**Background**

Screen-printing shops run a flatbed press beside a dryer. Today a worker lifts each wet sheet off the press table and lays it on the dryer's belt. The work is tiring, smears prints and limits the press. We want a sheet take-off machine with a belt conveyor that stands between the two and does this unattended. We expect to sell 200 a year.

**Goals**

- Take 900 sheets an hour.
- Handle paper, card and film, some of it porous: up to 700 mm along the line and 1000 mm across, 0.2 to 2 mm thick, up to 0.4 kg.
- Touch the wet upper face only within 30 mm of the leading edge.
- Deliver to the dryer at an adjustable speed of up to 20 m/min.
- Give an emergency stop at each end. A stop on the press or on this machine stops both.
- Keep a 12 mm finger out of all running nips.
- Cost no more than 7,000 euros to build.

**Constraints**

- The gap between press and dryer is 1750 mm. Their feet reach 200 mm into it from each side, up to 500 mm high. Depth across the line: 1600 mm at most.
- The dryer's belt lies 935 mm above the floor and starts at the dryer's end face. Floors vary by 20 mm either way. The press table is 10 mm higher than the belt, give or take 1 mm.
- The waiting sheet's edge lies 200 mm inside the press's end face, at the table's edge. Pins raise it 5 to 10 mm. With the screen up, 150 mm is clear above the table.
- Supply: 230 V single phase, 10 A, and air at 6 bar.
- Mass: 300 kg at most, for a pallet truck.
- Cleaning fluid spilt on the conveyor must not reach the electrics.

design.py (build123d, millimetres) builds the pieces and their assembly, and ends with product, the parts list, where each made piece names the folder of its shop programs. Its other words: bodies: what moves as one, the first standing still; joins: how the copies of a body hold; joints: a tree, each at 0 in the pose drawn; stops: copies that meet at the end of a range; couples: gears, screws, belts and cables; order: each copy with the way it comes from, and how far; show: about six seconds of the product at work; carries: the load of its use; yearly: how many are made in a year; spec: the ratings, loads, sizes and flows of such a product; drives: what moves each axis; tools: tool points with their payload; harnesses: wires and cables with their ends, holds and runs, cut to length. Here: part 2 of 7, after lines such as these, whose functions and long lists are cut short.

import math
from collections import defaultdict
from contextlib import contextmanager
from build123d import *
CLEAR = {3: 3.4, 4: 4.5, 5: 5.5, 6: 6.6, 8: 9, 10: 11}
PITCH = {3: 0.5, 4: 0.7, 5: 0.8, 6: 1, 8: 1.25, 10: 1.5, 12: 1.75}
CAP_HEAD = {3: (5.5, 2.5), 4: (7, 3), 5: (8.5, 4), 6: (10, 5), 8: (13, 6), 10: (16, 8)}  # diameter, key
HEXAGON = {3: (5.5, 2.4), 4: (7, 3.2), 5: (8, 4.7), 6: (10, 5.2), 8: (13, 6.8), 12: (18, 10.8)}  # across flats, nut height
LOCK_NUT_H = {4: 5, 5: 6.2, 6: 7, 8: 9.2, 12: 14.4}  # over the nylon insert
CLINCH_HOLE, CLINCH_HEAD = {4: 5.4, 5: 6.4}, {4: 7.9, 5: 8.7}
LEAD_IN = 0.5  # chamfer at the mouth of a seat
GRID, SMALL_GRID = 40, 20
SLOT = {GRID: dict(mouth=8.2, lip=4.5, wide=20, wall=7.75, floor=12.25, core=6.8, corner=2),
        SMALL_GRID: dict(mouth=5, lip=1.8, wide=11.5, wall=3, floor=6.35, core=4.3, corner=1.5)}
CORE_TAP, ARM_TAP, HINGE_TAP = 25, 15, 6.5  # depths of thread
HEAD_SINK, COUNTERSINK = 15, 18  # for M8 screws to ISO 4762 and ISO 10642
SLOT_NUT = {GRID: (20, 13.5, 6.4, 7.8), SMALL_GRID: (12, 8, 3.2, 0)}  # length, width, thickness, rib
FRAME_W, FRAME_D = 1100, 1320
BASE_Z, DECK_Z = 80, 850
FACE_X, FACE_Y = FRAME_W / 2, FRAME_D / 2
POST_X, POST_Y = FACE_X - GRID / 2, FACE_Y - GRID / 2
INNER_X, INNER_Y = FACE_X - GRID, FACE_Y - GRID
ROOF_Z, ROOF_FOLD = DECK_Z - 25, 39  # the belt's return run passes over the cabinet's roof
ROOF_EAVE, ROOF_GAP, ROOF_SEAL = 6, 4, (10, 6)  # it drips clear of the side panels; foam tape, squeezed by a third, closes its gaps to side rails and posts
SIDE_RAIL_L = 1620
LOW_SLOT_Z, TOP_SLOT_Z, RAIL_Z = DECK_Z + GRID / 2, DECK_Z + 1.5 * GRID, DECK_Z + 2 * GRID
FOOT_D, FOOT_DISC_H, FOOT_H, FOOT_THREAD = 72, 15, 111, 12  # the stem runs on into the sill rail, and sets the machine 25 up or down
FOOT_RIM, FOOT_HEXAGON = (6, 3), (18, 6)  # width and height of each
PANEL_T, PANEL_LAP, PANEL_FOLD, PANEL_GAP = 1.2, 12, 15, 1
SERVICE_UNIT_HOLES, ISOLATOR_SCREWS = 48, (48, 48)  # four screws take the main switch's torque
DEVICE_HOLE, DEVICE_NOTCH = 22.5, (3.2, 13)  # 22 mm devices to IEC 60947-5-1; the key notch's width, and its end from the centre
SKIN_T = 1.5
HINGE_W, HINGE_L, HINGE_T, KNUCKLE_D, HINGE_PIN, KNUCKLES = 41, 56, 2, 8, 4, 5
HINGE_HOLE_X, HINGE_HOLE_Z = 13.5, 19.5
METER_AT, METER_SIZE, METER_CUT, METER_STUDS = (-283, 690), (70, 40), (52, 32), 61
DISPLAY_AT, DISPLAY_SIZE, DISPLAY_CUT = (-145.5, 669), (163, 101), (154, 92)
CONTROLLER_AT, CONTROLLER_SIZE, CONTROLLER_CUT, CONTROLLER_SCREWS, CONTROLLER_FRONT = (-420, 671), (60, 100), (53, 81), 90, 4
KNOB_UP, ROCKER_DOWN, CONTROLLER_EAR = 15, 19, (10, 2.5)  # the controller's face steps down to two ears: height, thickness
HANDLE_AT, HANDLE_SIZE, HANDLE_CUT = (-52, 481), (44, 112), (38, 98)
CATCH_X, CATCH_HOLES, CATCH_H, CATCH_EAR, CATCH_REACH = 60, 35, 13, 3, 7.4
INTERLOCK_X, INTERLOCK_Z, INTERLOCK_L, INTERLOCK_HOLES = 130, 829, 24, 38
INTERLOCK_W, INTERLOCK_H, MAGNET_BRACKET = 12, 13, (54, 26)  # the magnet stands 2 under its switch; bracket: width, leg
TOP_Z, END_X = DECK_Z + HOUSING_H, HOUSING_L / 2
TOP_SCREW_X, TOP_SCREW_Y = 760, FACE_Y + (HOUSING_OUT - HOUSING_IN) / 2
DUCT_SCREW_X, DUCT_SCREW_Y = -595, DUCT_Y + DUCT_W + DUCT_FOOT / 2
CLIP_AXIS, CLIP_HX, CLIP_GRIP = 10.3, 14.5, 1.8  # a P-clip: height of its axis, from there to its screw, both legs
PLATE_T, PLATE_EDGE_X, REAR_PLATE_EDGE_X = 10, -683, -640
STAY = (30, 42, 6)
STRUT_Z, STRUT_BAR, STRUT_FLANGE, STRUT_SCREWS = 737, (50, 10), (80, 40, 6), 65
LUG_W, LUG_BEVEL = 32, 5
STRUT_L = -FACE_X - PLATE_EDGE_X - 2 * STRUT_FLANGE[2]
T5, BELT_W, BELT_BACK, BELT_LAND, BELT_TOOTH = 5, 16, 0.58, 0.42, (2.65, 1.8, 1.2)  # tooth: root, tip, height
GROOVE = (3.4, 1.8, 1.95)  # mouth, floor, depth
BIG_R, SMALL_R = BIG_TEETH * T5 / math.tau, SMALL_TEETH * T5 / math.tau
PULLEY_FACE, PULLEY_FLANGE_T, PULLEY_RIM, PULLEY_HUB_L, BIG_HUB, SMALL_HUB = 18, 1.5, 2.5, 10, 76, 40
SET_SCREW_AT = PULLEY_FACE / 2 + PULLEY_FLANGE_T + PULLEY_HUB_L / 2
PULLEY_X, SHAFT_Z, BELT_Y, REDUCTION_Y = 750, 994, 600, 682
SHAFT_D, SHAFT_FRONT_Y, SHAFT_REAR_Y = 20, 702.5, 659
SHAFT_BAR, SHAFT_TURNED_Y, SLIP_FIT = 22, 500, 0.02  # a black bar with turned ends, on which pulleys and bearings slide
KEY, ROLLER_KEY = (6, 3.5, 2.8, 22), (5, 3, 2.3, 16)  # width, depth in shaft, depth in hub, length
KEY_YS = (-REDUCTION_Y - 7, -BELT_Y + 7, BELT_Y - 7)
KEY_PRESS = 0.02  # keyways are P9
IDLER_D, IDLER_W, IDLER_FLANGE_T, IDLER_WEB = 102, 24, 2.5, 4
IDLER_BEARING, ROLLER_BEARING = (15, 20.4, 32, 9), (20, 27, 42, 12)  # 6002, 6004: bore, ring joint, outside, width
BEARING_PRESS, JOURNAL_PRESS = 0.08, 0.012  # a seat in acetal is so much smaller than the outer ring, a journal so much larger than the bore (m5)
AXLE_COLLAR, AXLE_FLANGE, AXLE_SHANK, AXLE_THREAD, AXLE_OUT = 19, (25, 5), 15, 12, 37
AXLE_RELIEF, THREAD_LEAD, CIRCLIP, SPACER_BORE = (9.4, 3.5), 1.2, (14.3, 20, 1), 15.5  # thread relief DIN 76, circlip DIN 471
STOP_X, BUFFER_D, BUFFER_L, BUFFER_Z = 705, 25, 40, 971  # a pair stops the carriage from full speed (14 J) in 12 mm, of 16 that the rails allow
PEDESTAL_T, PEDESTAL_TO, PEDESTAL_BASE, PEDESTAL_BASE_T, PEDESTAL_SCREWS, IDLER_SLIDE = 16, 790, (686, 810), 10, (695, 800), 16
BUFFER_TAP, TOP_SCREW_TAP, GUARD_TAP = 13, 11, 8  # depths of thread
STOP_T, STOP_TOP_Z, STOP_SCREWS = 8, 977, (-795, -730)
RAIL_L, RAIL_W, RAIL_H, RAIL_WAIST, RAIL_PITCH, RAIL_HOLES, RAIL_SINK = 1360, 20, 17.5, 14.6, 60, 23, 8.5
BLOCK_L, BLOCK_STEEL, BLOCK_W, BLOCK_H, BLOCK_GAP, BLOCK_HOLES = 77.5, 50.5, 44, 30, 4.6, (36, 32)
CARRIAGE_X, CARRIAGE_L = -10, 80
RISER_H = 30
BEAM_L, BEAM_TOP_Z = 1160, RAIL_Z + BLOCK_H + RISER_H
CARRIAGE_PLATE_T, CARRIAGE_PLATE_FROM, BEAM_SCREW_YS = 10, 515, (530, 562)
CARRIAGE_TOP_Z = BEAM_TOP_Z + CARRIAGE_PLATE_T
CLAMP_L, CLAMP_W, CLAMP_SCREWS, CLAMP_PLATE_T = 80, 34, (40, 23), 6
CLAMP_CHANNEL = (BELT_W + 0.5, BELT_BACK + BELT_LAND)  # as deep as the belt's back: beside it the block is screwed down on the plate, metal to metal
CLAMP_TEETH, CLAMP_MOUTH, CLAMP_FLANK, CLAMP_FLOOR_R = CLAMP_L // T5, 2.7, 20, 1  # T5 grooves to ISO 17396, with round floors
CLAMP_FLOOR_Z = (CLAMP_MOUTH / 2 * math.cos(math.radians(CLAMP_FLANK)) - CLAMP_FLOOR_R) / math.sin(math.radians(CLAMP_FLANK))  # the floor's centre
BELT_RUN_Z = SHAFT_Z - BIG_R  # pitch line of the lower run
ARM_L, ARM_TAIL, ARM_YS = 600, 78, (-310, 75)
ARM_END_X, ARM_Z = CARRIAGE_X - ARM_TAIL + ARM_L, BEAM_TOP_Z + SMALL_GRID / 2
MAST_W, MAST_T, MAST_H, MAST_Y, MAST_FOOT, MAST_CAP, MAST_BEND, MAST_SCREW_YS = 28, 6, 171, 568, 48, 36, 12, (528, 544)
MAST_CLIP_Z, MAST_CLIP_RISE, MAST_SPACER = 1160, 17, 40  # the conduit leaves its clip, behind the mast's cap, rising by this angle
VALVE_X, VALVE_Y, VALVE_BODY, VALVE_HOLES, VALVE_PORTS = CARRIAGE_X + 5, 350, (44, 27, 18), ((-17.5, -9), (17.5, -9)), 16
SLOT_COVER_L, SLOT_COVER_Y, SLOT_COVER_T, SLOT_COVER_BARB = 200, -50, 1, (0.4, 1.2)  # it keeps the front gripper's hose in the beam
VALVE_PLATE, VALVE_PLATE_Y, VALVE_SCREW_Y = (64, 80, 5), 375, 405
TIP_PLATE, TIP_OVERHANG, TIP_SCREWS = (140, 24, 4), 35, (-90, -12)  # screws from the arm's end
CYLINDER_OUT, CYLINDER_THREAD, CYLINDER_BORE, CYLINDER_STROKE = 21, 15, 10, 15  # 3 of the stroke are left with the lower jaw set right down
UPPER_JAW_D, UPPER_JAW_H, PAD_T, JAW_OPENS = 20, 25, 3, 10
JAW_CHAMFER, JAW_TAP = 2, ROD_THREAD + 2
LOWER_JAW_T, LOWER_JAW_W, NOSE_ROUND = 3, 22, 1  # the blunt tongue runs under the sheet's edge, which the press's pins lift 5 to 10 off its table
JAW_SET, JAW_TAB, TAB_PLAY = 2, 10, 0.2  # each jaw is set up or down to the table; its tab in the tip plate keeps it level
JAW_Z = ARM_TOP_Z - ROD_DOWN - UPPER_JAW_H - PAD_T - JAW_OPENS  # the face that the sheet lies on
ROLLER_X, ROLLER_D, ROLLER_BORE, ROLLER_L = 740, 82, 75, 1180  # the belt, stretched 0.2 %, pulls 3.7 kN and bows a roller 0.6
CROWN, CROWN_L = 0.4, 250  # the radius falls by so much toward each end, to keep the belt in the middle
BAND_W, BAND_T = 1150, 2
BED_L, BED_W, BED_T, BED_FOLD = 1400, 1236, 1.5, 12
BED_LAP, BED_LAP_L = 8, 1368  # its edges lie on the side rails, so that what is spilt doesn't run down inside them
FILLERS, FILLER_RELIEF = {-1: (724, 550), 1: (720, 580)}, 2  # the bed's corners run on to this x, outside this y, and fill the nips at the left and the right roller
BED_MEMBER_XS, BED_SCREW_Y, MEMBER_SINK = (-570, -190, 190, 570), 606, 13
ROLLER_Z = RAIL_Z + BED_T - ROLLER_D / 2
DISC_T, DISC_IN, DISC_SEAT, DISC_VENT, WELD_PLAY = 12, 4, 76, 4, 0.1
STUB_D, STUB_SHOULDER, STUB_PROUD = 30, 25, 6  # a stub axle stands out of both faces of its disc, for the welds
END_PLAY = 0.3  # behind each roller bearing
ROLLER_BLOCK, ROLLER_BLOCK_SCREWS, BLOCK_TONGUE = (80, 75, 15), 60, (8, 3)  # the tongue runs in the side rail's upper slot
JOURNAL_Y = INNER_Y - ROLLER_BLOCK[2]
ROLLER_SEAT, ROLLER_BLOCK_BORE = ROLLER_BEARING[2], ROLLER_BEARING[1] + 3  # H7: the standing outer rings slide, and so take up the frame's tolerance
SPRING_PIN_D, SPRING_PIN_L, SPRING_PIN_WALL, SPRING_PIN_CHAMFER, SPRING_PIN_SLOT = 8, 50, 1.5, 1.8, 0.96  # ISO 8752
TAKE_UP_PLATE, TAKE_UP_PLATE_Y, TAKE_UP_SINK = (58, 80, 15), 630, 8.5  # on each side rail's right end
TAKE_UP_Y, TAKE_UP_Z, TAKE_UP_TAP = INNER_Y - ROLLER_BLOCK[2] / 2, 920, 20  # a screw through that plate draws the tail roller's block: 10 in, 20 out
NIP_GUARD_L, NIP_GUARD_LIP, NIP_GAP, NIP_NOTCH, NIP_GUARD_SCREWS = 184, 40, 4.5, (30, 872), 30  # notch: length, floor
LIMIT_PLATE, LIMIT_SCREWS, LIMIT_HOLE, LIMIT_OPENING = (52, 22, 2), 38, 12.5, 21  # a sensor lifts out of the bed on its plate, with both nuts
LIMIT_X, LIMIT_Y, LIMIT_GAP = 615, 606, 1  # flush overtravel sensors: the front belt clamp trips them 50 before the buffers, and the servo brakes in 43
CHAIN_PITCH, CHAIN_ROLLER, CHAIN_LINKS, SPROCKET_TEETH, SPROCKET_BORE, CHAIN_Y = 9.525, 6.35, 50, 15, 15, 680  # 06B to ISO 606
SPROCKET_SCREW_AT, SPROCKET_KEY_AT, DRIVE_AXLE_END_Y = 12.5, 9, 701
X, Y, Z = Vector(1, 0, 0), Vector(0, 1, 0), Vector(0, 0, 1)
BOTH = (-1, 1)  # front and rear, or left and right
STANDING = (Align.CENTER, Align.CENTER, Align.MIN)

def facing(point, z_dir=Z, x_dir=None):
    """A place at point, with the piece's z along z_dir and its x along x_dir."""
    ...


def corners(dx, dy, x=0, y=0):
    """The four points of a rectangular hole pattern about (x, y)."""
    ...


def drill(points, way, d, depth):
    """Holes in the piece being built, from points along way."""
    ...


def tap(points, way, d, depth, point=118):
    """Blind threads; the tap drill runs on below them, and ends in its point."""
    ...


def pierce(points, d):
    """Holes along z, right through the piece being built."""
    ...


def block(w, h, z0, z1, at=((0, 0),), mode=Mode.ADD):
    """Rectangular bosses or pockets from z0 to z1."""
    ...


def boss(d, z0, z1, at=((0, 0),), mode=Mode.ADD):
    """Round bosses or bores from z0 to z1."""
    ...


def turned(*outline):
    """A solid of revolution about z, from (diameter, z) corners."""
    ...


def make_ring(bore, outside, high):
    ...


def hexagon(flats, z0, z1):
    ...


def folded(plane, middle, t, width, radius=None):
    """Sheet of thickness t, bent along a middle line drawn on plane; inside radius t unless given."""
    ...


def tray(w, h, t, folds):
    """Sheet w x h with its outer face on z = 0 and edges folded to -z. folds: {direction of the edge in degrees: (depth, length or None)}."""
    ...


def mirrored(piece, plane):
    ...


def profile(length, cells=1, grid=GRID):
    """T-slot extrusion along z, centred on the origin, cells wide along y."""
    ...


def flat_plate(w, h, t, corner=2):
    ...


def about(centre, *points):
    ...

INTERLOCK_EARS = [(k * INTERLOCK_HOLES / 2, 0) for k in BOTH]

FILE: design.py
def make_housing_stay():  # welded to a drive plate, under the housing's top
    with BuildPart() as stay:
        with BuildSketch():
            Rectangle(*STAY[:2], align=(Align.CENTER, Align.MIN))
        extrude(amount=-STAY[2])
        pierce([(0, FACE_Y - y) for y in (TOP_SCREW_Y, DUCT_SCREW_Y)], 5)  # for the front and for the rear housing
    return stay.part


def make_strut_lug():
    """Welded to the servo plate; the bevel takes the seam, which is dressed flush under the strut's flange."""
    with BuildPart() as lug:
        with BuildSketch():
            Rectangle(LUG_W, STRUT_FLANGE[0], align=(Align.MIN, Align.CENTER))
        extrude(amount=-PLATE_T)
        chamfer(lug.edges().group_by(Axis.Z)[-1].sort_by(Axis.X)[0], LUG_BEVEL)
        pierce([(GRID / 2, k * STRUT_SCREWS / 2) for k in BOTH], 6)
    return lug.part


def make_strut_bar():
    with BuildPart() as bar:
        with BuildSketch():
            Rectangle(STRUT_L, STRUT_BAR[0])
        extrude(amount=STRUT_BAR[1] / 2, both=True)
    return bar.part


def make_strut_flange():
    with BuildPart() as flange:
        add(flat_plate(*STRUT_FLANGE))
        pierce([(k * STRUT_SCREWS / 2, 0) for k in BOTH], CLEAR[6])
    return flange.part


def keyway(d, key, z, press=KEY_PRESS):
    """The room of a parallel key in a shaft along z, on its +x side."""
    with BuildPart() as room:
        with BuildSketch(Plane.YZ.offset(d / 2 - key[1])):
            with Locations((0, z)):
                SlotOverall(key[3], key[0] - press, rotation=90)
        extrude(amount=key[0])
    return room.part


def shaft_end(side):
    """One turned end of the cross shaft, from the black bar outward."""
    seat, end = SHAFT_D - SLIP_FIT, SHAFT_REAR_Y if side > 0 else SHAFT_FRONT_Y
    return [(SHAFT_BAR, side * (SHAFT_TURNED_Y - 2)), (seat, side * SHAFT_TURNED_Y), (seat, side * (end - 1)), (seat - 2, side * end), (0, side * end)]


def make_cross_shaft():
    with BuildPart() as shaft:
        add(turned(*reversed(shaft_end(-1)), *shaft_end(1)))
        for y in KEY_YS:
            add(keyway(SHAFT_D, KEY, y), mode=Mode.SUBTRACT)
    return shaft.part


IDLER_SEAT = IDLER_WEB / 2 + IDLER_BEARING[3]  # from the wheel's middle to a bearing's outer face
IDLER_TREAD = round(2 * (BIG_R - BELT_LAND - BELT_TOOTH[2]), 2)  # the belt's teeth ride on it
IDLER_BORE, IDLER_WEB_BORE = IDLER_BEARING[2] - BEARING_PRESS, IDLER_BEARING[2] - 4  # the web between the outer rings keeps the wheel on when the acetal creeps
AXLE_FACE, CIRCLIP_GROOVE = INNER_Y - BELT_Y, CIRCLIP[2] + 0.1
AXLE_NOSE, AXLE_SHANK_TO = -IDLER_SEAT - CIRCLIP_GROOVE - 2.4, AXLE_FACE + PEDESTAL_T - 3


def make_idler_wheel():
    side, cheek = IDLER_W / 2, IDLER_W / 2 - IDLER_FLANGE_T
    half = [(IDLER_WEB_BORE, IDLER_WEB / 2), (IDLER_BORE, IDLER_WEB / 2), (IDLER_BORE, side - LEAD_IN), (IDLER_BORE + 2 * LEAD_IN, side),
            (IDLER_D, side), (IDLER_D, cheek), (IDLER_TREAD, cheek)]
    return turned(*half, *[(d, -z) for d, z in reversed(half)])


def make_idler_spacer():  # between the inner rings, so that pressing the axle in doesn't load the balls
    return make_ring(SPACER_BORE, AXLE_COLLAR, IDLER_WEB)


def make_idler_axle():
    """The wheel's middle is z = 0. The shank slides in the pedestal's slot, drawn by the tension screw in its cross thread; the M12 nut locks it."""
    seat, groove, end = IDLER_BEARING[0] + JOURNAL_PRESS, -IDLER_SEAT - CIRCLIP_GROOVE, AXLE_FACE + AXLE_OUT
    flange, flange_from = AXLE_FLANGE[0], AXLE_FACE - AXLE_FLANGE[1]
    relief, relief_to = AXLE_RELIEF[0], AXLE_SHANK_TO + AXLE_RELIEF[1]
    with BuildPart() as axle:
        add(turned((0, AXLE_NOSE), (seat - 2 * LEAD_IN, AXLE_NOSE), (seat, AXLE_NOSE + 2 * LEAD_IN), (seat, groove), (CIRCLIP[0], groove), (CIRCLIP[0], -IDLER_SEAT),
                   (seat, -IDLER_SEAT), (seat, IDLER_SEAT), (AXLE_COLLAR, IDLER_SEAT), (AXLE_COLLAR, flange_from), (flange, flange_from), (flange, AXLE_FACE),
                   (AXLE_SHANK, AXLE_FACE), (AXLE_SHANK, AXLE_SHANK_TO), (relief, AXLE_SHANK_TO), (relief, relief_to), (AXLE_THREAD, relief_to),
                   (AXLE_THREAD, end - THREAD_LEAD), (AXLE_THREAD - 2 * THREAD_LEAD, end), (0, end)))
        drill([(-AXLE_SHANK, 0, AXLE_FACE + PEDESTAL_T / 2)], X, 6, 2 * AXLE_SHANK)
    return axle.part


def make_rear_pedestal():
    """The origin lies under the idler's axis, on the side rail's upper inner edge."""
    high, axis = TOP_Z - SKIN_T - RAIL_Z, SHAFT_Z - RAIL_Z
    with BuildPart() as pedestal:
        with BuildSketch():
            with Locations((PEDESTAL_BASE[0] - PULLEY_X, 0)):
                Rectangle(PEDESTAL_BASE[1] - PEDESTAL_BASE[0], GRID - 2, align=Align.MIN)
        extrude(amount=PEDESTAL_BASE_T)
        with BuildSketch(Plane.XZ):
            with Locations((STOP_X - PULLEY_X, 0)):
                Rectangle(PEDESTAL_TO - STOP_X, high, align=Align.MIN)
            with Locations((0, axis)):
                SlotCenterToCenter(IDLER_SLIDE, AXLE_SHANK + 0.2, mode=Mode.SUBTRACT)
        extrude(amount=-PEDESTAL_T)
        pierce([(x - PULLEY_X, GRID / 2) for x in PEDESTAL_SCREWS], CLEAR[6])
        drill([(PEDESTAL_TO - PULLEY_X, PEDESTAL_T / 2, axis)], -X, CLEAR[6], PEDESTAL_TO - PULLEY_X)  # tension screw
        tap([(STOP_X - PULLEY_X, PEDESTAL_T / 2, BUFFER_Z - RAIL_Z)], X, 6, BUFFER_TAP, 140)  # buffer
        tap([(TOP_SCREW_X - PULLEY_X, TOP_SCREW_Y - INNER_Y, high)], -Z, 5, TOP_SCREW_TAP)  # housing
    return pedestal.part


def make_front_pedestal():
    return mirrored(make_rear_pedestal(), Plane.XZ)


def make_stop_bracket():
    """The origin lies under the face that carries the buffer."""
    half = STOP_T / 2
    with BuildPart() as bracket:
        add(folded(Plane.XZ, [(STOP_X - SIDE_RAIL_L / 2, half), (-half, half), (-half, STOP_TOP_Z - RAIL_Z)], STOP_T, GRID - 2, 1.25 * STOP_T))
        pierce([(x + STOP_X, 0) for x in STOP_SCREWS], CLEAR[6])
        drill([(0, 0, BUFFER_Z - RAIL_Z)], -X, 6, STOP_T)
    return bracket.part


# ---------------------------------------------------------------- carriage and grippers
def make_beam():
    return profile(BEAM_L, cells=2)


def make_riser():
    with BuildPart() as riser:
        add(flat_plate(CARRIAGE_L, BLOCK_W, RISER_H))
        pierce(corners(*BLOCK_HOLES), CLEAR[5])
    return riser.part


def make_carriage_plate():
    """The origin lies over the rail block, y points outward. Both plates are tapped for the mast."""
    with BuildPart() as plate:
        with BuildSketch():
            with Locations((0, BLOCK_W / 2)):
                RectangleRounded(CARRIAGE_L, POST_Y + BLOCK_W / 2 - CARRIAGE_PLATE_FROM, 4, align=(Align.CENTER, Align.MAX))
        extrude(amount=CARRIAGE_PLATE_T)
        pierce(corners(*BLOCK_HOLES) + corners(*CLAMP_SCREWS, 0, BELT_Y - POST_Y), CLEAR[5])
        pierce([(k * GRID / 2, y - POST_Y) for k in BOTH for y in BEAM_SCREW_YS], CLEAR[6])
        pierce([(0, y - POST_Y) for y in MAST_SCREW_YS], 5)
    return plate.part


def make_belt_clamp():
    """Eight T5 teeth of each of the belt's ends bear on the grooves' flanks; the channel's floor is z = 0."""
    wide, deep = CLAMP_CHANNEL
    flank = math.radians(CLAMP_FLANK)
    with BuildPart() as clamp:
        with Locations((0, 0, -deep)):
            add(flat_plate(CLAMP_L, CLAMP_W, BEAM_TOP_Z - BELT_RUN_Z + BELT_BACK))
        block(CLAMP_L, wide, 0, -deep, mode=Mode.SUBTRACT)
        with BuildSketch(Plane.XZ):
            with GridLocations(T5, 0, CLAMP_TEETH, 1):
                with Locations((0, -deep)):
                    Trapezoid(CLAMP_MOUTH + 2 * deep * math.tan(flank), deep + CLAMP_FLOOR_Z + CLAMP_FLOOR_R * math.sin(flank), 90 - CLAMP_FLANK, align=(Align.CENTER, Align.MIN))
                with Locations((0, CLAMP_FLOOR_Z)):
                    Circle(CLAMP_FLOOR_R)
        extrude(amount=CLAMP_W / 2, both=True, mode=Mode.SUBTRACT)
        pierce(corners(*CLAMP_SCREWS), CLEAR[5])
    return clamp.part


def make_clamp_plate():  # steel, so that it is also the overtravel sensors' flag
    with BuildPart() as plate:
        add(flat_plate(CLAMP_L, CLAMP_W, CLAMP_PLATE_T))
        pierce(corners(*CLAMP_SCREWS), 5)
    return plate.part


def make_arm():
    with BuildPart() as arm:
        add(profile(ARM_L, grid=SMALL_GRID))
        drill([(0, 0, ARM_L / 2)], -Z, 5, ARM_TAP)
    return arm.part


def make_tip_plate():
    """The origin lies over the arm's end."""
    with BuildPart() as plate:
        with BuildSketch():
            with Locations((TIP_OVERHANG, 0)):
                RectangleRounded(*TIP_PLATE[:2], 4, align=(Align.MAX, Align.CENTER))
        extrude(amount=TIP_PLATE[2])
        pierce([(x, 0) for x in TIP_SCREWS], CLEAR[5])
        pierce([(CYLINDER_OUT, 0)], CYLINDER_THREAD + 0.3)
        block(TIP_PLATE[2] + 2 * TAB_PLAY, JAW_TAB + TAB_PLAY, 0, TIP_PLATE[2], [(LOWER_JAW_T / 2, 0)], Mode.SUBTRACT)
    return plate.part


def lower_jaw_blank():
    """As cut and folded; the nose is a half circle about the cylinder's axis. The origin is the middle of the arm's end."""
    half, shoulder, level = LOWER_JAW_T / 2, SMALL_GRID / 2 - JAW_SET, JAW_Z - ARM_Z - LOWER_JAW_T / 2
    with BuildPart() as blank:
        add(folded(Plane.XZ, [(half, shoulder), (half, level), (CYLINDER_OUT, level)], LOWER_JAW_T, LOWER_JAW_W))
        boss(LOWER_JAW_W, level - half, level + half, [(CYLINDER_OUT, 0)])
        block(LOWER_JAW_T, JAW_TAB, shoulder, SMALL_GRID / 2 + TIP_PLATE[2], [(half, 0)])
        with BuildSketch(Plane.YZ):
            SlotCenterToCenter(2 * JAW_SET, CLEAR[5], rotation=90)
        extrude(amount=LOWER_JAW_T, mode=Mode.SUBTRACT)
    return blank.part


def make_lower_jaw():
    """Both edges of the nose are rounded."""
    with BuildPart() as jaw:
        add(lower_jaw_blank())
        with BuildSketch(Plane.YZ.offset(CYLINDER_OUT)):
            with Locations((-LOWER_JAW_W / 2, JAW_Z - ARM_Z - LOWER_JAW_T / 2)):
                Rectangle(2 * NOSE_ROUND, LOWER_JAW_T)
                RectangleRounded(LOWER_JAW_W, LOWER_JAW_T, NOSE_ROUND, align=(Align.MIN, Align.CENTER), mode=Mode.SUBTRACT)
        revolve(axis=Axis((CYLINDER_OUT, 0, 0), Z), revolution_arc=180, mode=Mode.SUBTRACT)
    return jaw.part


def make_upper_jaw():
    with BuildPart() as jaw:
        boss(UPPER_JAW_D, 0, UPPER_JAW_H)
        chamfer(jaw.edges().sort_by(Axis.Z)[-1], JAW_CHAMFER)
        tap([(0, 0, UPPER_JAW_H)], -Z, 4, JAW_TAP, 140)
    return jaw.part


def make_jaw_pad():
    with BuildPart() as pad:
        boss(UPPER_JAW_D, 0, PAD_T)
    return pad.part


MAST_CLIP_SCREW = (CLIP_HX * math.sin(math.radians(MAST_CLIP_RISE)), MAST_CLIP_Z - CLIP_HX * math.cos(math.radians(MAST_CLIP_RISE)))


def make_mast():
    """The origin lies under the upright's rear face, which is also the home sensor's flag."""
    half = MAST_T / 2
    with BuildPart() as mast:
        add(folded(Plane.YZ, [(-MAST_FOOT, half), (-half, half), (-half, MAST_H - half), (MAST_CAP, MAST_H - half)], MAST_T, MAST_W, MAST_BEND))
        pierce([(0, y - MAST_Y) for y in MAST_SCREW_YS], CLEAR[5])
        drill([(MAST_CLIP_SCREW[0], 0, MAST_CLIP_SCREW[1] - CARRIAGE_TOP_Z)], -Y, CLEAR[5], MAST_T)
    return mast.part


def make_valve_plate():
    middle = (CARRIAGE_X, VALVE_PLATE_Y)
    with BuildPart() as plate:
        add(flat_plate(*VALVE_PLATE))
        pierce(about(middle, *[(VALVE_X + x, VALVE_Y + y) for x, y in VALVE_HOLES]), 3)
        pierce([(k * GRID / 2, VALVE_SCREW_Y - VALVE_PLATE_Y) for k in BOTH], CLEAR[5])
    return plate.part


# ---------------------------------------------------------------- conveyor
BED_SCREWS = [(x, k * BED_SCREW_Y) for x in BED_MEMBER_XS for k in BOTH]
LIMIT_NUTS = [(i * LIMIT_X + k * LIMIT_SCREWS / 2, -LIMIT_Y) for i in BOTH for k in BOTH]


def make_slider_bed():
    """Both ends are folded down between the fillers. At the drive roller these reach in under the belt's edges."""
    with BuildPart() as bed:
        add(tray(BED_L, BED_W, BED_T, {90 - 90 * i: (BED_FOLD, 2 * (y - FILLER_RELIEF)) for i, (_, y) in FILLERS.items()}))
        block(BED_LAP_L, 2 * (INNER_Y + BED_LAP), 0, -BED_T)
        for i, (x, y) in FILLERS.items():
            block(x, BED_W / 2 - y, 0, -BED_T, [(i * x / 2, k * (BED_W / 2 + y) / 2) for k in BOTH])
        pierce(BED_SCREWS, CLEAR[6])
        pierce([(k * LIMIT_X, -LIMIT_Y) for k in BOTH], LIMIT_OPENING)
        pierce(LIMIT_NUTS, CLINCH_HOLE[5])
    return bed.part


def make_overtravel_plate():
    with BuildPart() as plate:
        add(flat_plate(*LIMIT_PLATE))
        pierce([(0, 0)], LIMIT_HOLE)
        pierce([(k * LIMIT_SCREWS / 2, 0) for k in BOTH], CLEAR[5])
    return plate.part


def make_roller_tube():
    """Crowned after welding, true to the journals; each end has a seat for a disc."""
    end, floor = ROLLER_L / 2, ROLLER_L / 2 - DISC_IN - DISC_T
    half = [(ROLLER_BORE, floor), (DISC_SEAT, floor), (DISC_SEAT, end), (ROLLER_D - 2 * CROWN, end), (ROLLER_D, end - CROWN_L)]
    return turned(*half, *[(d, -z) for d, z in reversed(half)])


def make_roller_disc():
    with BuildPart() as disc:
        boss(DISC_SEAT - WELD_PLAY, 0, DISC_T)
        chamfer(disc.edges().sort_by(Axis.Z)[-1], LEAD_IN)
        pierce([(0, 0)], STUB_D + WELD_PLAY)
        pierce([(k * (DISC_SEAT + STUB_D) / 4, 0) for k in BOTH], DISC_VENT)  # they vent the tube in welding and drain it in plating
    return disc.part


STUB_FROM, STUB_TO = ROLLER_L / 2 - DISC_IN - DISC_T - STUB_PROUD, ROLLER_L / 2 - DISC_IN + STUB_PROUD


def journal():
    """What is turned on a stub axle after welding; z counts from the roller's middle."""
    seat, end = ROLLER_BEARING[0] + JOURNAL_PRESS, JOURNAL_Y + ROLLER_BEARING[3] + 2
    return [(STUB_D, STUB_TO), (STUB_SHOULDER, STUB_TO), (STUB_SHOULDER, JOURNAL_Y), (seat, JOURNAL_Y), (seat, end - 1.5), (seat - 2, end), (0, end)]


def drive_journal():
    """The journal that runs on to the sprocket."""
    seat, (*turned_in, (_, end)) = SPROCKET_BORE - SLIP_FIT, journal()
    return [*turned_in, (seat, end + 1), (seat, DRIVE_AXLE_END_Y - 1), (seat - 2, DRIVE_AXLE_END_Y), (0, DRIVE_AXLE_END_Y)]


def make_stub_axle():
    return turned((0, STUB_FROM), (STUB_D, STUB_FROM), *journal())


def make_drive_axle():
    with BuildPart() as axle:
        add(turned((0, STUB_FROM), (STUB_D, STUB_FROM), *drive_journal()))
        add(keyway(SPROCKET_BORE, ROLLER_KEY, CHAIN_Y + SPROCKET_KEY_AT), mode=Mode.SUBTRACT)
    return axle.part


BLOCK_BOLTS = [(k * ROLLER_BLOCK_SCREWS / 2, LOW_SLOT_Z - ROLLER_Z) for k in BOTH]


def make_roller_block():
    """The roller's axis is z, the side rail's face z = 0."""
    w, h, t = ROLLER_BLOCK
    with BuildPart() as body:
        with BuildSketch():
            with Locations((0, RAIL_Z - 0.5 - ROLLER_Z)):
                RectangleRounded(w, h, 3, align=(Align.CENTER, Align.MAX))
        extrude(amount=t)
        with Locations((0, 0, t)):
            CounterBoreHole(ROLLER_BLOCK_BORE / 2, ROLLER_SEAT / 2, ROLLER_BEARING[3] + END_PLAY)  # seat of a 6004
        chamfer(body.faces().sort_by(Axis.Z)[-1].inner_wires()[0].edges(), LEAD_IN)
        pierce(BLOCK_BOLTS, CLEAR[8])
        block(w, BLOCK_TONGUE[0], 0, -BLOCK_TONGUE[1], [(0, TOP_SLOT_Z - ROLLER_Z)])
    return body.part


def make_rear_take_up_block():
    """The take-up screw's thread is at +x; beyond it the screw runs free."""
    w, _, t = ROLLER_BLOCK
    with BuildPart() as body:
        add(make_roller_block())
        drill([(w / 2, TAKE_UP_Z - ROLLER_Z, t / 2)], -X, 8, w)
        with Locations(facing((-w / 2, TAKE_UP_Z - ROLLER_Z, t / 2), X)):
            add(turned((0, 0), (CLEAR[8], 0), (CLEAR[8], w - TAKE_UP_TAP), (0, w - TAKE_UP_TAP + 0.3 * CLEAR[8])), mode=Mode.SUBTRACT)
    return body.part


def make_front_take_up_block():
    return mirrored(make_rear_take_up_block(), Plane.YZ)


def make_take_up_plate():
    """It lies on a side rail's end at z = 0; x points outward. It has a hole for the front and one for the rear take-up screw."""
    with BuildPart() as plate:
        add(flat_plate(*TAKE_UP_PLATE))
        pierce([(TAKE_UP_Y - TAKE_UP_PLATE_Y, k * (TAKE_UP_Z - DECK_Z - GRID)) for k in BOTH], CLEAR[8])
        with Locations(*[(POST_Y - TAKE_UP_PLATE_Y, k * GRID / 2, TAKE_UP_PLATE[2]) for k in BOTH]):
            CounterBoreHole(CLEAR[8] / 2, HEAD_SINK / 2, TAKE_UP_SINK)
    return plate.part


def make_nip_guard():
    """Its cheek closes the belt's loop beside a roller, and its lip passes under the return run. The origin lies between its screws, y points inward."""
    half, lip = SKIN_T / 2, ROLLER_Z - ROLLER_D / 2 - BAND_T - NIP_GAP - SKIN_T / 2 - TOP_SLOT_Z
    with BuildPart() as guard:
        add(folded(Plane.YZ, [(half, GRID / 2 - 1), (half, lip), (NIP_GUARD_LIP, lip)], SKIN_T, NIP_GUARD_L))
        block(2 * NIP_NOTCH[0], NIP_GUARD_LIP, NIP_NOTCH[1] - TOP_SLOT_Z, GRID, [(k * NIP_GUARD_L / 2, 0) for k in BOTH], Mode.SUBTRACT)  # for axle and bed member
        drill([(k * NIP_GUARD_SCREWS / 2, 0, 0) for k in BOTH], Y, CLEAR[6], SKIN_T)
    return guard.part


# ---------------------------------------------------------------- bought fasteners
def shank(d, length):
    return [(0, -length), (d - PITCH[d], -length), (d, PITCH[d] / 2 - length)]


def make_cap_screw(d, length):
    head, key = CAP_HEAD[d]
    with BuildPart() as screw:
        add(turned(*shank(d, length), (d, 0), (head, 0), (head, 0.9 * d), (0.9 * head, d), (0, d)))
        add(hexagon(key, 0.45 * d, d), mode=Mode.SUBTRACT)
    return screw.part


def make_button_screw(d, length):
    head, high, key = {4: (7.6, 2.2, 2.5), 5: (9.5, 2.75, 3), 6: (10.5, 3.3, 4)}[d]
    with BuildPart() as screw:
        with BuildSketch(Plane.XZ):
            with BuildLine():
                Polyline((0.65 * key, high), (0, high), *[(u / 2, z) for u, z in shank(d, length)], (d / 2, 0), (head / 2, 0), (head / 2, 0.15 * high))
                RadiusArc((head / 2, 0.15 * high), (0.65 * key, high), -0.6 * head)
            make_face()
        revolve(axis=Axis.Z)
        add(hexagon(key, 0.4 * high, high), mode=Mode.SUBTRACT)
    return screw.part


def make_pan_screw(d, length):
    head, high = {3: (5.6, 2.4), 4: (8, 3.1)}[d]
    with BuildPart() as screw:
        add(turned(*shank(d, length), (d, 0), (head, 0), (head, high), (0, high)))
        fillet(screw.edges().sort_by(Axis.Z)[-1], 0.55 * high)
        block(head / 2, d / 5, high / 2, high, mode=Mode.SUBTRACT)
        block(d / 5, head / 2, high / 2, high, mode=Mode.SUBTRACT)
    return screw.part


def make_countersunk_screw(d, length):
    with BuildPart() as screw:
        add(turned(*shank(d, length), (d, -0.62 * d), (2.24 * d, 0), (0, 0)))
        add(hexagon(0.625 * d, -0.44 * d, 0), mode=Mode.SUBTRACT)
    return screw.part

def make_hexagon_bolt(d, length):
    with BuildPart() as bolt:
        add(turned(*shank(d, length), (d, 0), (0, 0)))
        add(hexagon(HEXAGON[d][0], 0, 0.66 * d))
    return bolt.part


def make_set_screw(d, length):
    with BuildPart() as screw:
        add(turned(*shank(d, length), (d, 0), (0, 0)))
        add(hexagon(d / 2, -d / 2, 0), mode=Mode.SUBTRACT)
    return screw.part


def make_thumb_screw():
    return turned(*shank(5, 10), (5, 0), (10, 0), (10, 7.5), (20, 7.5), (20, 11), (19, 11.5), (0, 11.5))


def make_nut(d, flats=None, high=None):
    with BuildPart() as nut:
        add(hexagon(flats or HEXAGON[d][0], 0, high or HEXAGON[d][1]))
        pierce([(0, 0)], d)
    return nut.part


def make_lock_nut(d):
    flats, high = HEXAGON[d]
    with BuildPart() as nut:
        add(make_nut(d))
        add(turned((d, high), (0.94 * flats, high), (0.8 * flats, LOCK_NUT_H[d]), (d, LOCK_NUT_H[d])))
    return nut.part


def make_weld_stud(d, length, flange, high):
    return turned((0, 0), (flange, 0), (flange, high), (d, high), (d, length - 0.4), (d - 0.8, length), (0, length))


def make_clinch_nut(d):
    return turned((d, -0.9), (CLINCH_HOLE[d], -0.9), (CLINCH_HOLE[d], 0), (CLINCH_HEAD[d], 0), (CLINCH_HEAD[d], 2), (d, 2))


def make_slot_nut(d, grid=GRID):
    """Its shoulders bear under the slot's lips, on z = 0."""
    length, wide, thick, rib = SLOT_NUT[grid]
    with BuildPart() as nut:
        block(length, wide, 0, -thick)
        chamfer(nut.edges().filter_by(Axis.X).group_by(Axis.Z)[0], 0.375 * thick)
        if rib:
            block(length, rib, 0, 1.2)
        pierce([(0, 0)], d)
    return nut.part


def make_key(key):
    with BuildPart() as part:
        with BuildSketch():
            SlotOverall(key[3], key[0])
        extrude(amount=key[0])
    return part.part


def make_spring_pin():
    with BuildPart() as pin:
        with Locations((0, 0, -SPRING_PIN_L / 2)):
            Cylinder(SPRING_PIN_D / 2, SPRING_PIN_L)
            chamfer(pin.edges().filter_by(GeomType.CIRCLE), SPRING_PIN_CHAMFER, 0.5 * SPRING_PIN_WALL)
            Cylinder(SPRING_PIN_D / 2 - SPRING_PIN_WALL, SPRING_PIN_L, mode=Mode.SUBTRACT)
        with Locations((0, -SPRING_PIN_D / 2, -SPRING_PIN_L / 2)):
            Box(SPRING_PIN_SLOT, SPRING_PIN_D, SPRING_PIN_L, mode=Mode.SUBTRACT)
    return pin.part


def make_circlip():
    with BuildPart() as clip:
        add(make_ring(*CIRCLIP))
        block(CIRCLIP[1] / 2, 2, 0, CIRCLIP[2], [(CIRCLIP[1] / 2, 0)], Mode.SUBTRACT)
    return clip.part


# ---------------------------------------------------------------- bought frame and door fittings
def make_bracket(leg, wide, t, rib, hole_at, screw):
    """A die-cast corner bracket with a rib on each side; its legs lie along x and z."""
    with BuildPart() as bracket:
        with BuildSketch(Plane.XZ):
            Polygon((0, 0), (leg, 0), (leg, t), (t, leg), (0, leg), align=None)
        extrude(amount=wide / 2, both=True)
        block(leg, wide - 2 * rib, t, leg, [(t + leg / 2, 0)], Mode.SUBTRACT)
        drill([(hole_at, 0, 0)], Z, CLEAR[screw], t)
        drill([(0, 0, hole_at)], X, CLEAR[screw], t)
    return bracket.part


def make_slot_cover():
    """A strip along y that snaps under the lips of a slot I8, flush with z = 0."""
    side, lip, t, (hook, ramp) = SLOT[GRID]["mouth"] / 2, SLOT[GRID]["lip"], SLOT_COVER_T, SLOT_COVER_BARB
    half = [(side, 0), (side, -lip), (side + hook, -lip), (side - hook, -lip - ramp), (side - t, -lip - ramp), (side - t, -t)]
    with BuildPart() as cover:
        with BuildSketch(Plane.XZ):
            Polygon(*half, *[(-x, z) for x, z in reversed(half)], align=None)
        extrude(amount=SLOT_COVER_L / 2, both=True)
    return cover.part


def make_roof_seal():
    """Foam tape along the edge of a roof's fold, y = 0; its ends turn down at the posts."""
    wide, thick = ROOF_SEAL
    down = ROOF_FOLD - 2 * PANEL_T
    with BuildPart() as tape:
        block(FRAME_W, wide, 0, thick, [(0, -wide / 2)])
        block(wide, down, 0, thick, [(k * (FACE_X - wide / 2), -down / 2) for k in BOTH])
    return tape.part


def make_levelling_foot():
    rim, crown = (FOOT_D / 2 - FOOT_RIM[0], FOOT_RIM[1]), (FOOT_THREAD, FOOT_DISC_H)
    with BuildPart() as foot:
        with BuildSketch(Plane.XZ):
            with BuildLine():
                Polyline(crown, (0, FOOT_DISC_H), (0, 0), (FOOT_D / 2, 0), (FOOT_D / 2, FOOT_RIM[1]), rim)
                RadiusArc(rim, crown, -rim[0])
            make_face()
        revolve(axis=Axis.Z)
        fillet(foot.edges().filter_by(GeomType.CIRCLE).group_by(SortBy.RADIUS)[-1], 1)
        add(hexagon(FOOT_HEXAGON[0], FOOT_DISC_H, FOOT_DISC_H + FOOT_HEXAGON[1]))
        boss(FOOT_THREAD, FOOT_DISC_H, FOOT_H)
    return foot.part


def hinge_leaf(side, knuckles):
    pitch, inner = HINGE_L / KNUCKLES, KNUCKLE_D / 2 + 0.3
    with BuildPart() as leaf:
        block(HINGE_W / 2 - inner, HINGE_L, 0, HINGE_T, [(side * (HINGE_W / 2 + inner) / 2, 0)])
        fillet(leaf.edges().filter_by(Axis.Z).group_by(Axis.X)[-1 if side > 0 else 0], 3)
        for k in knuckles:
            y, wide = (k + 0.5) * pitch - HINGE_L / 2, pitch - 0.2 * (k % 2)
            block(inner, wide, 0, HINGE_T, [(side * inner / 2, y)])
            with Locations(facing((0, y, KNUCKLE_D / 2), Y)):
                Cylinder(KNUCKLE_D / 2, wide)
        pierce([(side * HINGE_HOLE_X, k * HINGE_HOLE_Z) for k in BOTH], CLEAR[5])
    return leaf.part


def make_hinge_fixed_leaf():
    with BuildPart() as leaf:
        add(hinge_leaf(-1, range(0, KNUCKLES, 2)))
        with Locations(facing((0, 0, KNUCKLE_D / 2), Y)):
            Cylinder(HINGE_PIN / 2, HINGE_L)
    return leaf.part


def make_hinge_door_leaf():
    with BuildPart() as leaf:
        add(hinge_leaf(1, range(1, KNUCKLES, 2)))
        drill([(0, -HINGE_L / 2, KNUCKLE_D / 2)], Y, HINGE_PIN + 0.1, HINGE_L)
    return leaf.part


def barbs(w, h, sheet):
    """Catches above and below a body w x h, which snap behind a sheet whose face is z = 0."""
    with BuildPart() as part:
        with BuildSketch(Plane.YZ):
            Polygon((h / 2 - 1, -sheet), (h / 2 - 1, -sheet - 5), (h / 2, -sheet - 5), (h / 2 + 1.1, -sheet), align=None)
            mirror(about=Plane.YZ)
        extrude(amount=w / 4, both=True)
    return part.part


def make_recessed_handle():
    w, h = HANDLE_CUT[0] - 1, HANDLE_CUT[1] - 1
    with BuildPart() as handle:
        add(flat_plate(*HANDLE_SIZE, 3, 4))
        chamfer(handle.edges().group_by(Axis.Z)[-1], 1.2)
        block(w, h, 0, -20)
        add(barbs(w, h, SKIN_T))
        block(w - 3, h - 5, 0, -18.5, mode=Mode.SUBTRACT)
        block(w - 12, h - 5, 0, 3, [(-4.5, 0)], Mode.SUBTRACT)  # the mouth leaves a finger lip on the right
    return handle.part


def make_door_catch():
    with BuildPart() as catch:
        add(flat_plate(CATCH_HOLES + 11, 2 * CATCH_REACH - 1.6, CATCH_EAR, 3))
        block(24, 2 * CATCH_REACH - 1.6, 0, CATCH_H)
        block(20, CATCH_REACH, 2, CATCH_H - 2, [(0, CATCH_REACH / 2)])  # poles
        pierce([(k * CATCH_HOLES / 2, 0) for k in BOTH], CLEAR[4])
    return catch.part


def make_interlock_case():
    """The switch and the coded magnet of a door's interlock have the same case."""
    with BuildPart() as case:
        add(flat_plate(INTERLOCK_HOLES + INTERLOCK_W, INTERLOCK_W, CATCH_EAR, 3))
        block(INTERLOCK_L, INTERLOCK_W, 0, INTERLOCK_H)
        pierce(INTERLOCK_EARS, CLEAR[5])
    return case.part


# ---------------------------------------------------------------- bought controls; the panel's face is z = 0
ROCKER = (13, 17)
DIAL = (61, 32)
WINDOW, SCREEN, SCREEN_UP, DISPLAY_FRONT = (157, 48), (110, 42), 9, 6
KEYS, KEY_PITCH, KEYS_DOWN = (10, 2), (13.5, 14.5), 33
BEZEL_H = 6
DEVICE_LUG = (3, 12.7, 1.4)  # width, its end from the centre, depth
DISPLAY_CLIPS, DISPLAY_CLIP_SCREW = (100, DISPLAY_CUT[1] - 1), (0, 4.5)
ISOLATOR_PLATE, ISOLATOR_BODY, ISOLATOR_PITCH, ISOLATOR_ENTRY = 64, (45, 54, 50), 13, 34
ISOLATOR_FLANGE, ISOLATOR_SINK = (58, 10), 3  # width and thickness; depth of the screws' heads in the plate
CONTROLLER_TERMINALS, METER_BACK, METER_POSTS, DISPLAY_BACK, CONTACTS_BACK, CONTACT_PITCH = (15, -96), 32, 28, 40, 48, (15, 26)


def make_speed_controller():
    front = CONTROLLER_FRONT
    with BuildPart() as case:
        add(flat_plate(*CONTROLLER_SIZE, CONTROLLER_EAR[1]))
        block(CONTROLLER_SIZE[0], CONTROLLER_SIZE[1] - 2 * CONTROLLER_EAR[0], 0, front)
        block(CONTROLLER_CUT[0] - 1, CONTROLLER_CUT[1] - 1, 0, -90)
        block(46, 2 * CONTROLLER_TERMINALS[0], -90, -102)  # supply terminals and the motor's socket, both open upward
        pierce([(0, k * CONTROLLER_SCREWS / 2) for k in BOTH], CLEAR[4])
        boss(6.1, front, -8, [(0, KNOB_UP)], Mode.SUBTRACT)
        block(ROCKER[0] + 4, ROCKER[1] + 7, front, front + 1.5, [(0, -ROCKER_DOWN)])
        block(ROCKER[0] + 0.4, ROCKER[1] + 4, front + 1.5, -5, [(0, -ROCKER_DOWN)], Mode.SUBTRACT)
        drill([(-ROCKER[0] / 2 - 1.6, -ROCKER_DOWN, front - 1)], X, 2.1, ROCKER[0] + 3.2)
        with Locations((0, KNOB_UP, front)):
            with PolarLocations(13, 11, -45, 297):  # the dial's ticks
                Box(3, 0.6, 0.6, mode=Mode.SUBTRACT)
    return case.part


def make_speed_knob():
    with BuildPart() as knob:
        add(turned((0, -11.9), (6, -11.9), (6, 0.3), (19, 0.3), (19, 3), (14, 4), (12, 15), (0, 15)))
        block(7, 0.8, 14.5, 15, [(4, 0)], Mode.SUBTRACT)
    return knob.part


def make_run_rocker():
    w, h = ROCKER
    with BuildPart() as rocker:
        with BuildSketch(Plane.YZ):
            Polygon((-h / 2, -2), (h / 2, -2), (h / 2, 6), (0, 4.5), (-h / 2, 6), align=None)
        extrude(amount=w / 2, both=True)
        Cylinder(1, w + 3, rotation=(0, 90, 0))
    return rocker.part


def make_voltmeter():
    with BuildPart() as meter:
        add(flat_plate(*METER_SIZE, 7, 1))
        block(*DIAL, 2, 7, mode=Mode.SUBTRACT)
        add(make_voltmeter_glass(), mode=Mode.SUBTRACT)
        block(METER_CUT[0] - 1, METER_CUT[1] - 1, 0, -METER_BACK)
        boss(3, 0, -10, [(k * METER_STUDS / 2, 0) for k in BOTH])
        boss(6, 6 - METER_BACK, -METER_BACK, [(k * METER_POSTS / 2, 0) for k in BOTH], Mode.SUBTRACT)  # shrouded terminals
        with Locations(Location((0, -DIAL[1] / 2 - 1, 4), (0, 0, -20))):  # pointer
            Box(0.7, 27, 0.5, align=(Align.CENTER, Align.MIN, Align.CENTER))
    return meter.part


def make_voltmeter_dial():
    with BuildPart() as dial:
        block(*DIAL, 2, 3)
        with Locations((0, -DIAL[1], 3)):
            with PolarLocations(40, 13, 57, 71.5):
                Box(4, 0.6, 0.6, mode=Mode.SUBTRACT)
    return dial.part


def make_voltmeter_glass():
    with BuildPart() as glass:
        block(DIAL[0] + 2, DIAL[1] + 2, 5.2, 6.2)
    return glass.part


def make_text_display():
    with BuildPart() as case:
        add(flat_plate(*DISPLAY_SIZE, DISPLAY_FRONT))
        chamfer(case.edges().group_by(Axis.Z)[-1], 1)
        block(DISPLAY_CUT[0] - 1, DISPLAY_CUT[1] - 1, 0, -DISPLAY_BACK)
        block(*WINDOW, DISPLAY_FRONT - 1, DISPLAY_FRONT, [(0, SCREEN_UP)], Mode.SUBTRACT)
        block(10, 4, -8, -14, corners(*DISPLAY_CLIPS), Mode.SUBTRACT)  # pockets for the clips
        add(make_display_keypad(), mode=Mode.SUBTRACT)
    return case.part


def make_display_window():
    with BuildPart() as window:
        block(*WINDOW, DISPLAY_FRONT - 1, DISPLAY_FRONT, [(0, SCREEN_UP)])
        block(*SCREEN, DISPLAY_FRONT - 1, DISPLAY_FRONT, [(0, SCREEN_UP)], Mode.SUBTRACT)
    return window.part


def make_display_screen():
    with BuildPart() as screen:
        block(*SCREEN, DISPLAY_FRONT - 1, DISPLAY_FRONT - 0.3, [(0, SCREEN_UP)])
    return screen.part


def make_display_keypad():
    with BuildPart() as keypad:
        block(KEYS[0] * KEY_PITCH[0], KEYS[1] * KEY_PITCH[1], 3, 4, [(0, -KEYS_DOWN)])
        with Locations((0, -KEYS_DOWN, 4)):
            with GridLocations(*KEY_PITCH, *KEYS):
                Box(10.5, 11, DISPLAY_FRONT - 3.4, align=STANDING)
    return keypad.part


def make_display_clip():
    """It hooks into the display's case; its screw bears on the back of the control plate."""
    with BuildPart() as clip:
        block(14, 8, -6, -16, [(0, 4)])
        block(9.6, 3.6, -9, -14)
        pierce([DISPLAY_CLIP_SCREW], 4)
    return clip.part


def keyed(bezel):
    """A 22 mm device with the lug that stands in its hole's notch."""
    wide, reach, deep = DEVICE_LUG
    with BuildPart() as device:
        add(bezel)
        block(wide, wide, 0, -deep, [(0, reach - wide / 2)])
    return device.part


def make_device_bezel():
    return keyed(turned((0, -22), (22, -22), (22, 0), (29, 0), (29, BEZEL_H - 2), (26, BEZEL_H), (12.1, BEZEL_H), (12.1, -12), (0, -12)))


def make_contact_block():
    """It screws onto a 22 mm device from behind; z = 0 is the back of the panel."""
    with BuildPart() as contacts:
        boss(29, 0, -8)
        block(30, 40, -8, -CONTACTS_BACK)
        boss(22, 0, -22, mode=Mode.SUBTRACT)
        boss(6, 4 - CONTACTS_BACK, -CONTACTS_BACK, corners(*CONTACT_PITCH), Mode.SUBTRACT)
    return contacts.part


def make_power_knob():
    with BuildPart() as knob:
        boss(12, -11.9, BEZEL_H + 0.2)
        boss(25, BEZEL_H + 0.2, BEZEL_H + 6)
        with BuildSketch(Plane.XY.offset(BEZEL_H + 3)):
            with Locations((-3.5, 0)):
                SlotOverall(31, 7)
        extrude(amount=13)
        block(11, 2, BEZEL_H + 15.5, BEZEL_H + 16, [(5.5, 0)], Mode.SUBTRACT)  # pointer
    return knob.part


def make_isolator_plate():
    with BuildPart() as plate:
        add(flat_plate(ISOLATOR_PLATE, ISOLATOR_PLATE, BEZEL_H, 6))
        boss(22, 0, -22)
        boss(12.1, BEZEL_H, -12, mode=Mode.SUBTRACT)
        boss(14.2, -9.8, -12, mode=Mode.SUBTRACT)  # for the collar that keeps the handle in
        with Locations(*[(x, y, BEZEL_H) for x, y in corners(*ISOLATOR_SCREWS)]):
            CounterBoreHole(CLEAR[4] / 2, 4.5, ISOLATOR_SINK)
    return plate.part


def make_isolator_handle():
    with BuildPart() as handle:
        boss(12, -11.9, BEZEL_H + 0.2)
        boss(14, -11.9, -9.9)
        boss(50, BEZEL_H + 0.2, BEZEL_H + 8)
        with BuildSketch(Plane.XY.offset(BEZEL_H + 4)):
            SlotOverall(58, 11, rotation=90)
        extrude(amount=22)
        drill([(-6, k * 16, BEZEL_H + 16) for k in BOTH], X, 8, 12)  # for padlocks
    return handle.part


def make_isolator_body():
    """Four screws through the handle's plate draw its flange against the back of the panel, z = 0. Two poles and a through terminal for the earth."""
    (w, h, deep), (square, thick) = ISOLATOR_BODY, ISOLATOR_FLANGE
    with BuildPart() as body:
        block(square, square, 0, -thick)
        block(w, h, -thick, -deep)
        boss(4, 0, -thick, corners(*ISOLATOR_SCREWS), Mode.SUBTRACT)
        boss(DEVICE_HOLE, 0, -22, mode=Mode.SUBTRACT)
        block(8, 16, 3 - ISOLATOR_ENTRY, -3 - ISOLATOR_ENTRY, [(n * ISOLATOR_PITCH, k * h / 2) for n in (-1, 0, 1) for k in BOTH], Mode.SUBTRACT)
    return body.part


STOP_TRAVEL, STOP_HEAD, STOP_BEZEL, STOP_BODY, STOP_SLEEVE = 4, (32, 12), (36, 3), (29, 18), 18  # diameter and height of each; the reach of the lead's sleeve


def make_stop_bezel():
    d, high = STOP_BEZEL
    return keyed(turned((0, -10), (22, -10), (22, 0), (d, 0), (d - 2, high), (12.1, high), (12.1, -8), (0, -8)))


def make_stop_mushroom():
    (d, high), neck = STOP_HEAD, STOP_BEZEL[1] + STOP_TRAVEL
    with BuildPart() as head:
        add(turned((0, -3), (12, -3), (12, neck), (d, neck), (d, neck + high), (0, neck + high)))
        fillet(head.edges().sort_by(Axis.Z)[-1], high / 2)
    return head.part


def make_stop_contacts():
    """It screws onto the bezel from behind; z = 0 is the back of the panel, and its lead leaves toward -y."""
    d, deep = STOP_BODY
    with BuildPart() as contacts:
        boss(d, 0, -deep)
        with Locations(facing((0, 0, -deep / 2), -Y)):
            Cylinder(4, STOP_SLEEVE, align=STANDING)
        boss(22, 0, -10, mode=Mode.SUBTRACT)
    return contacts.part


# ---------------------------------------------------------------- bought guides and drive parts
RAIL_SCREW_XS = [(k - (RAIL_HOLES - 1) / 2) * RAIL_PITCH for k in range(RAIL_HOLES)]


def rail_bar(length, play):
    w, n, h = RAIL_W / 2 + play, RAIL_WAIST / 2 + play, RAIL_H
    half = [(w, 0), (w, 0.45 * h), (n, 0.58 * h), (n, 0.68 * h), (w, 0.8 * h), (w, 0.95 * h + play), (w - 0.05 * h, h + play)]
    with BuildPart() as bar:
        with BuildSketch(Plane.YZ):
            Polygon(*half, *[(-y, z) for y, z in reversed(half)], align=None)
        extrude(amount=length / 2, both=True)
    return bar.part


def make_guide_rail():
    with BuildPart() as rail:
        add(rail_bar(RAIL_L, 0))
        with Locations(*[(x, 0, RAIL_H) for x in RAIL_SCREW_XS]):
            CounterBoreHole(3, 4.75, RAIL_SINK)
    return rail.part


def make_rail_block():
    with BuildPart() as body:
        block(BLOCK_STEEL, BLOCK_W, BLOCK_GAP, BLOCK_H)
        block(BLOCK_L, BLOCK_W - 1.5, BLOCK_GAP, BLOCK_H - 1.3)  # end caps with their wipers
        with Locations(facing((-BLOCK_L / 2, 0, BLOCK_H - 6), -X)):  # grease nipple
            add(turned((0, 0), (8, 0), (8, 3), (4.5, 3), (4.5, 5.5), (6.5, 6.5), (4, 9), (0, 9)))
        add(rail_bar(BLOCK_L, 0.15), mode=Mode.SUBTRACT)
        boss(5, BLOCK_H, BLOCK_H - 6, corners(*BLOCK_HOLES), Mode.SUBTRACT)
    return body.part


def make_buffer():
    return turned(*shank(6, 10), (6, 0), (BUFFER_D, 0), (BUFFER_D, BUFFER_L - 1), (BUFFER_D - 2, BUFFER_L), (0, BUFFER_L))


def make_timing_pulley(teeth, hub, bore):
    """The teeth are centred on z = 0, the hub points to +z and the keyway to +x."""
    tips, side = teeth * T5 / math.tau - BELT_LAND, PULLEY_FACE / 2 + PULLEY_FLANGE_T
    mouth, floor, depth = GROOVE
    with BuildPart() as pulley:
        with BuildSketch():
            Circle(tips)
            with PolarLocations(tips, teeth, 180 / teeth):
                Polygon((0, mouth / 2), (-depth, floor / 2), (-depth, -floor / 2), (0, -mouth / 2), align=None, mode=Mode.SUBTRACT)
        extrude(amount=PULLEY_FACE / 2, both=True)
        for k in BOTH:
            boss(2 * (tips + PULLEY_RIM), k * PULLEY_FACE / 2, k * side)
        boss(hub, side, side + PULLEY_HUB_L)
        pierce([(0, 0)], bore)
        block(2 * KEY[2], KEY[0], -side, side + PULLEY_HUB_L, [(bore / 2, 0)], Mode.SUBTRACT)
        for way in (X, Y):
            drill([(0, 0, SET_SCREW_AT)], way, 6, hub)
    return pulley.part
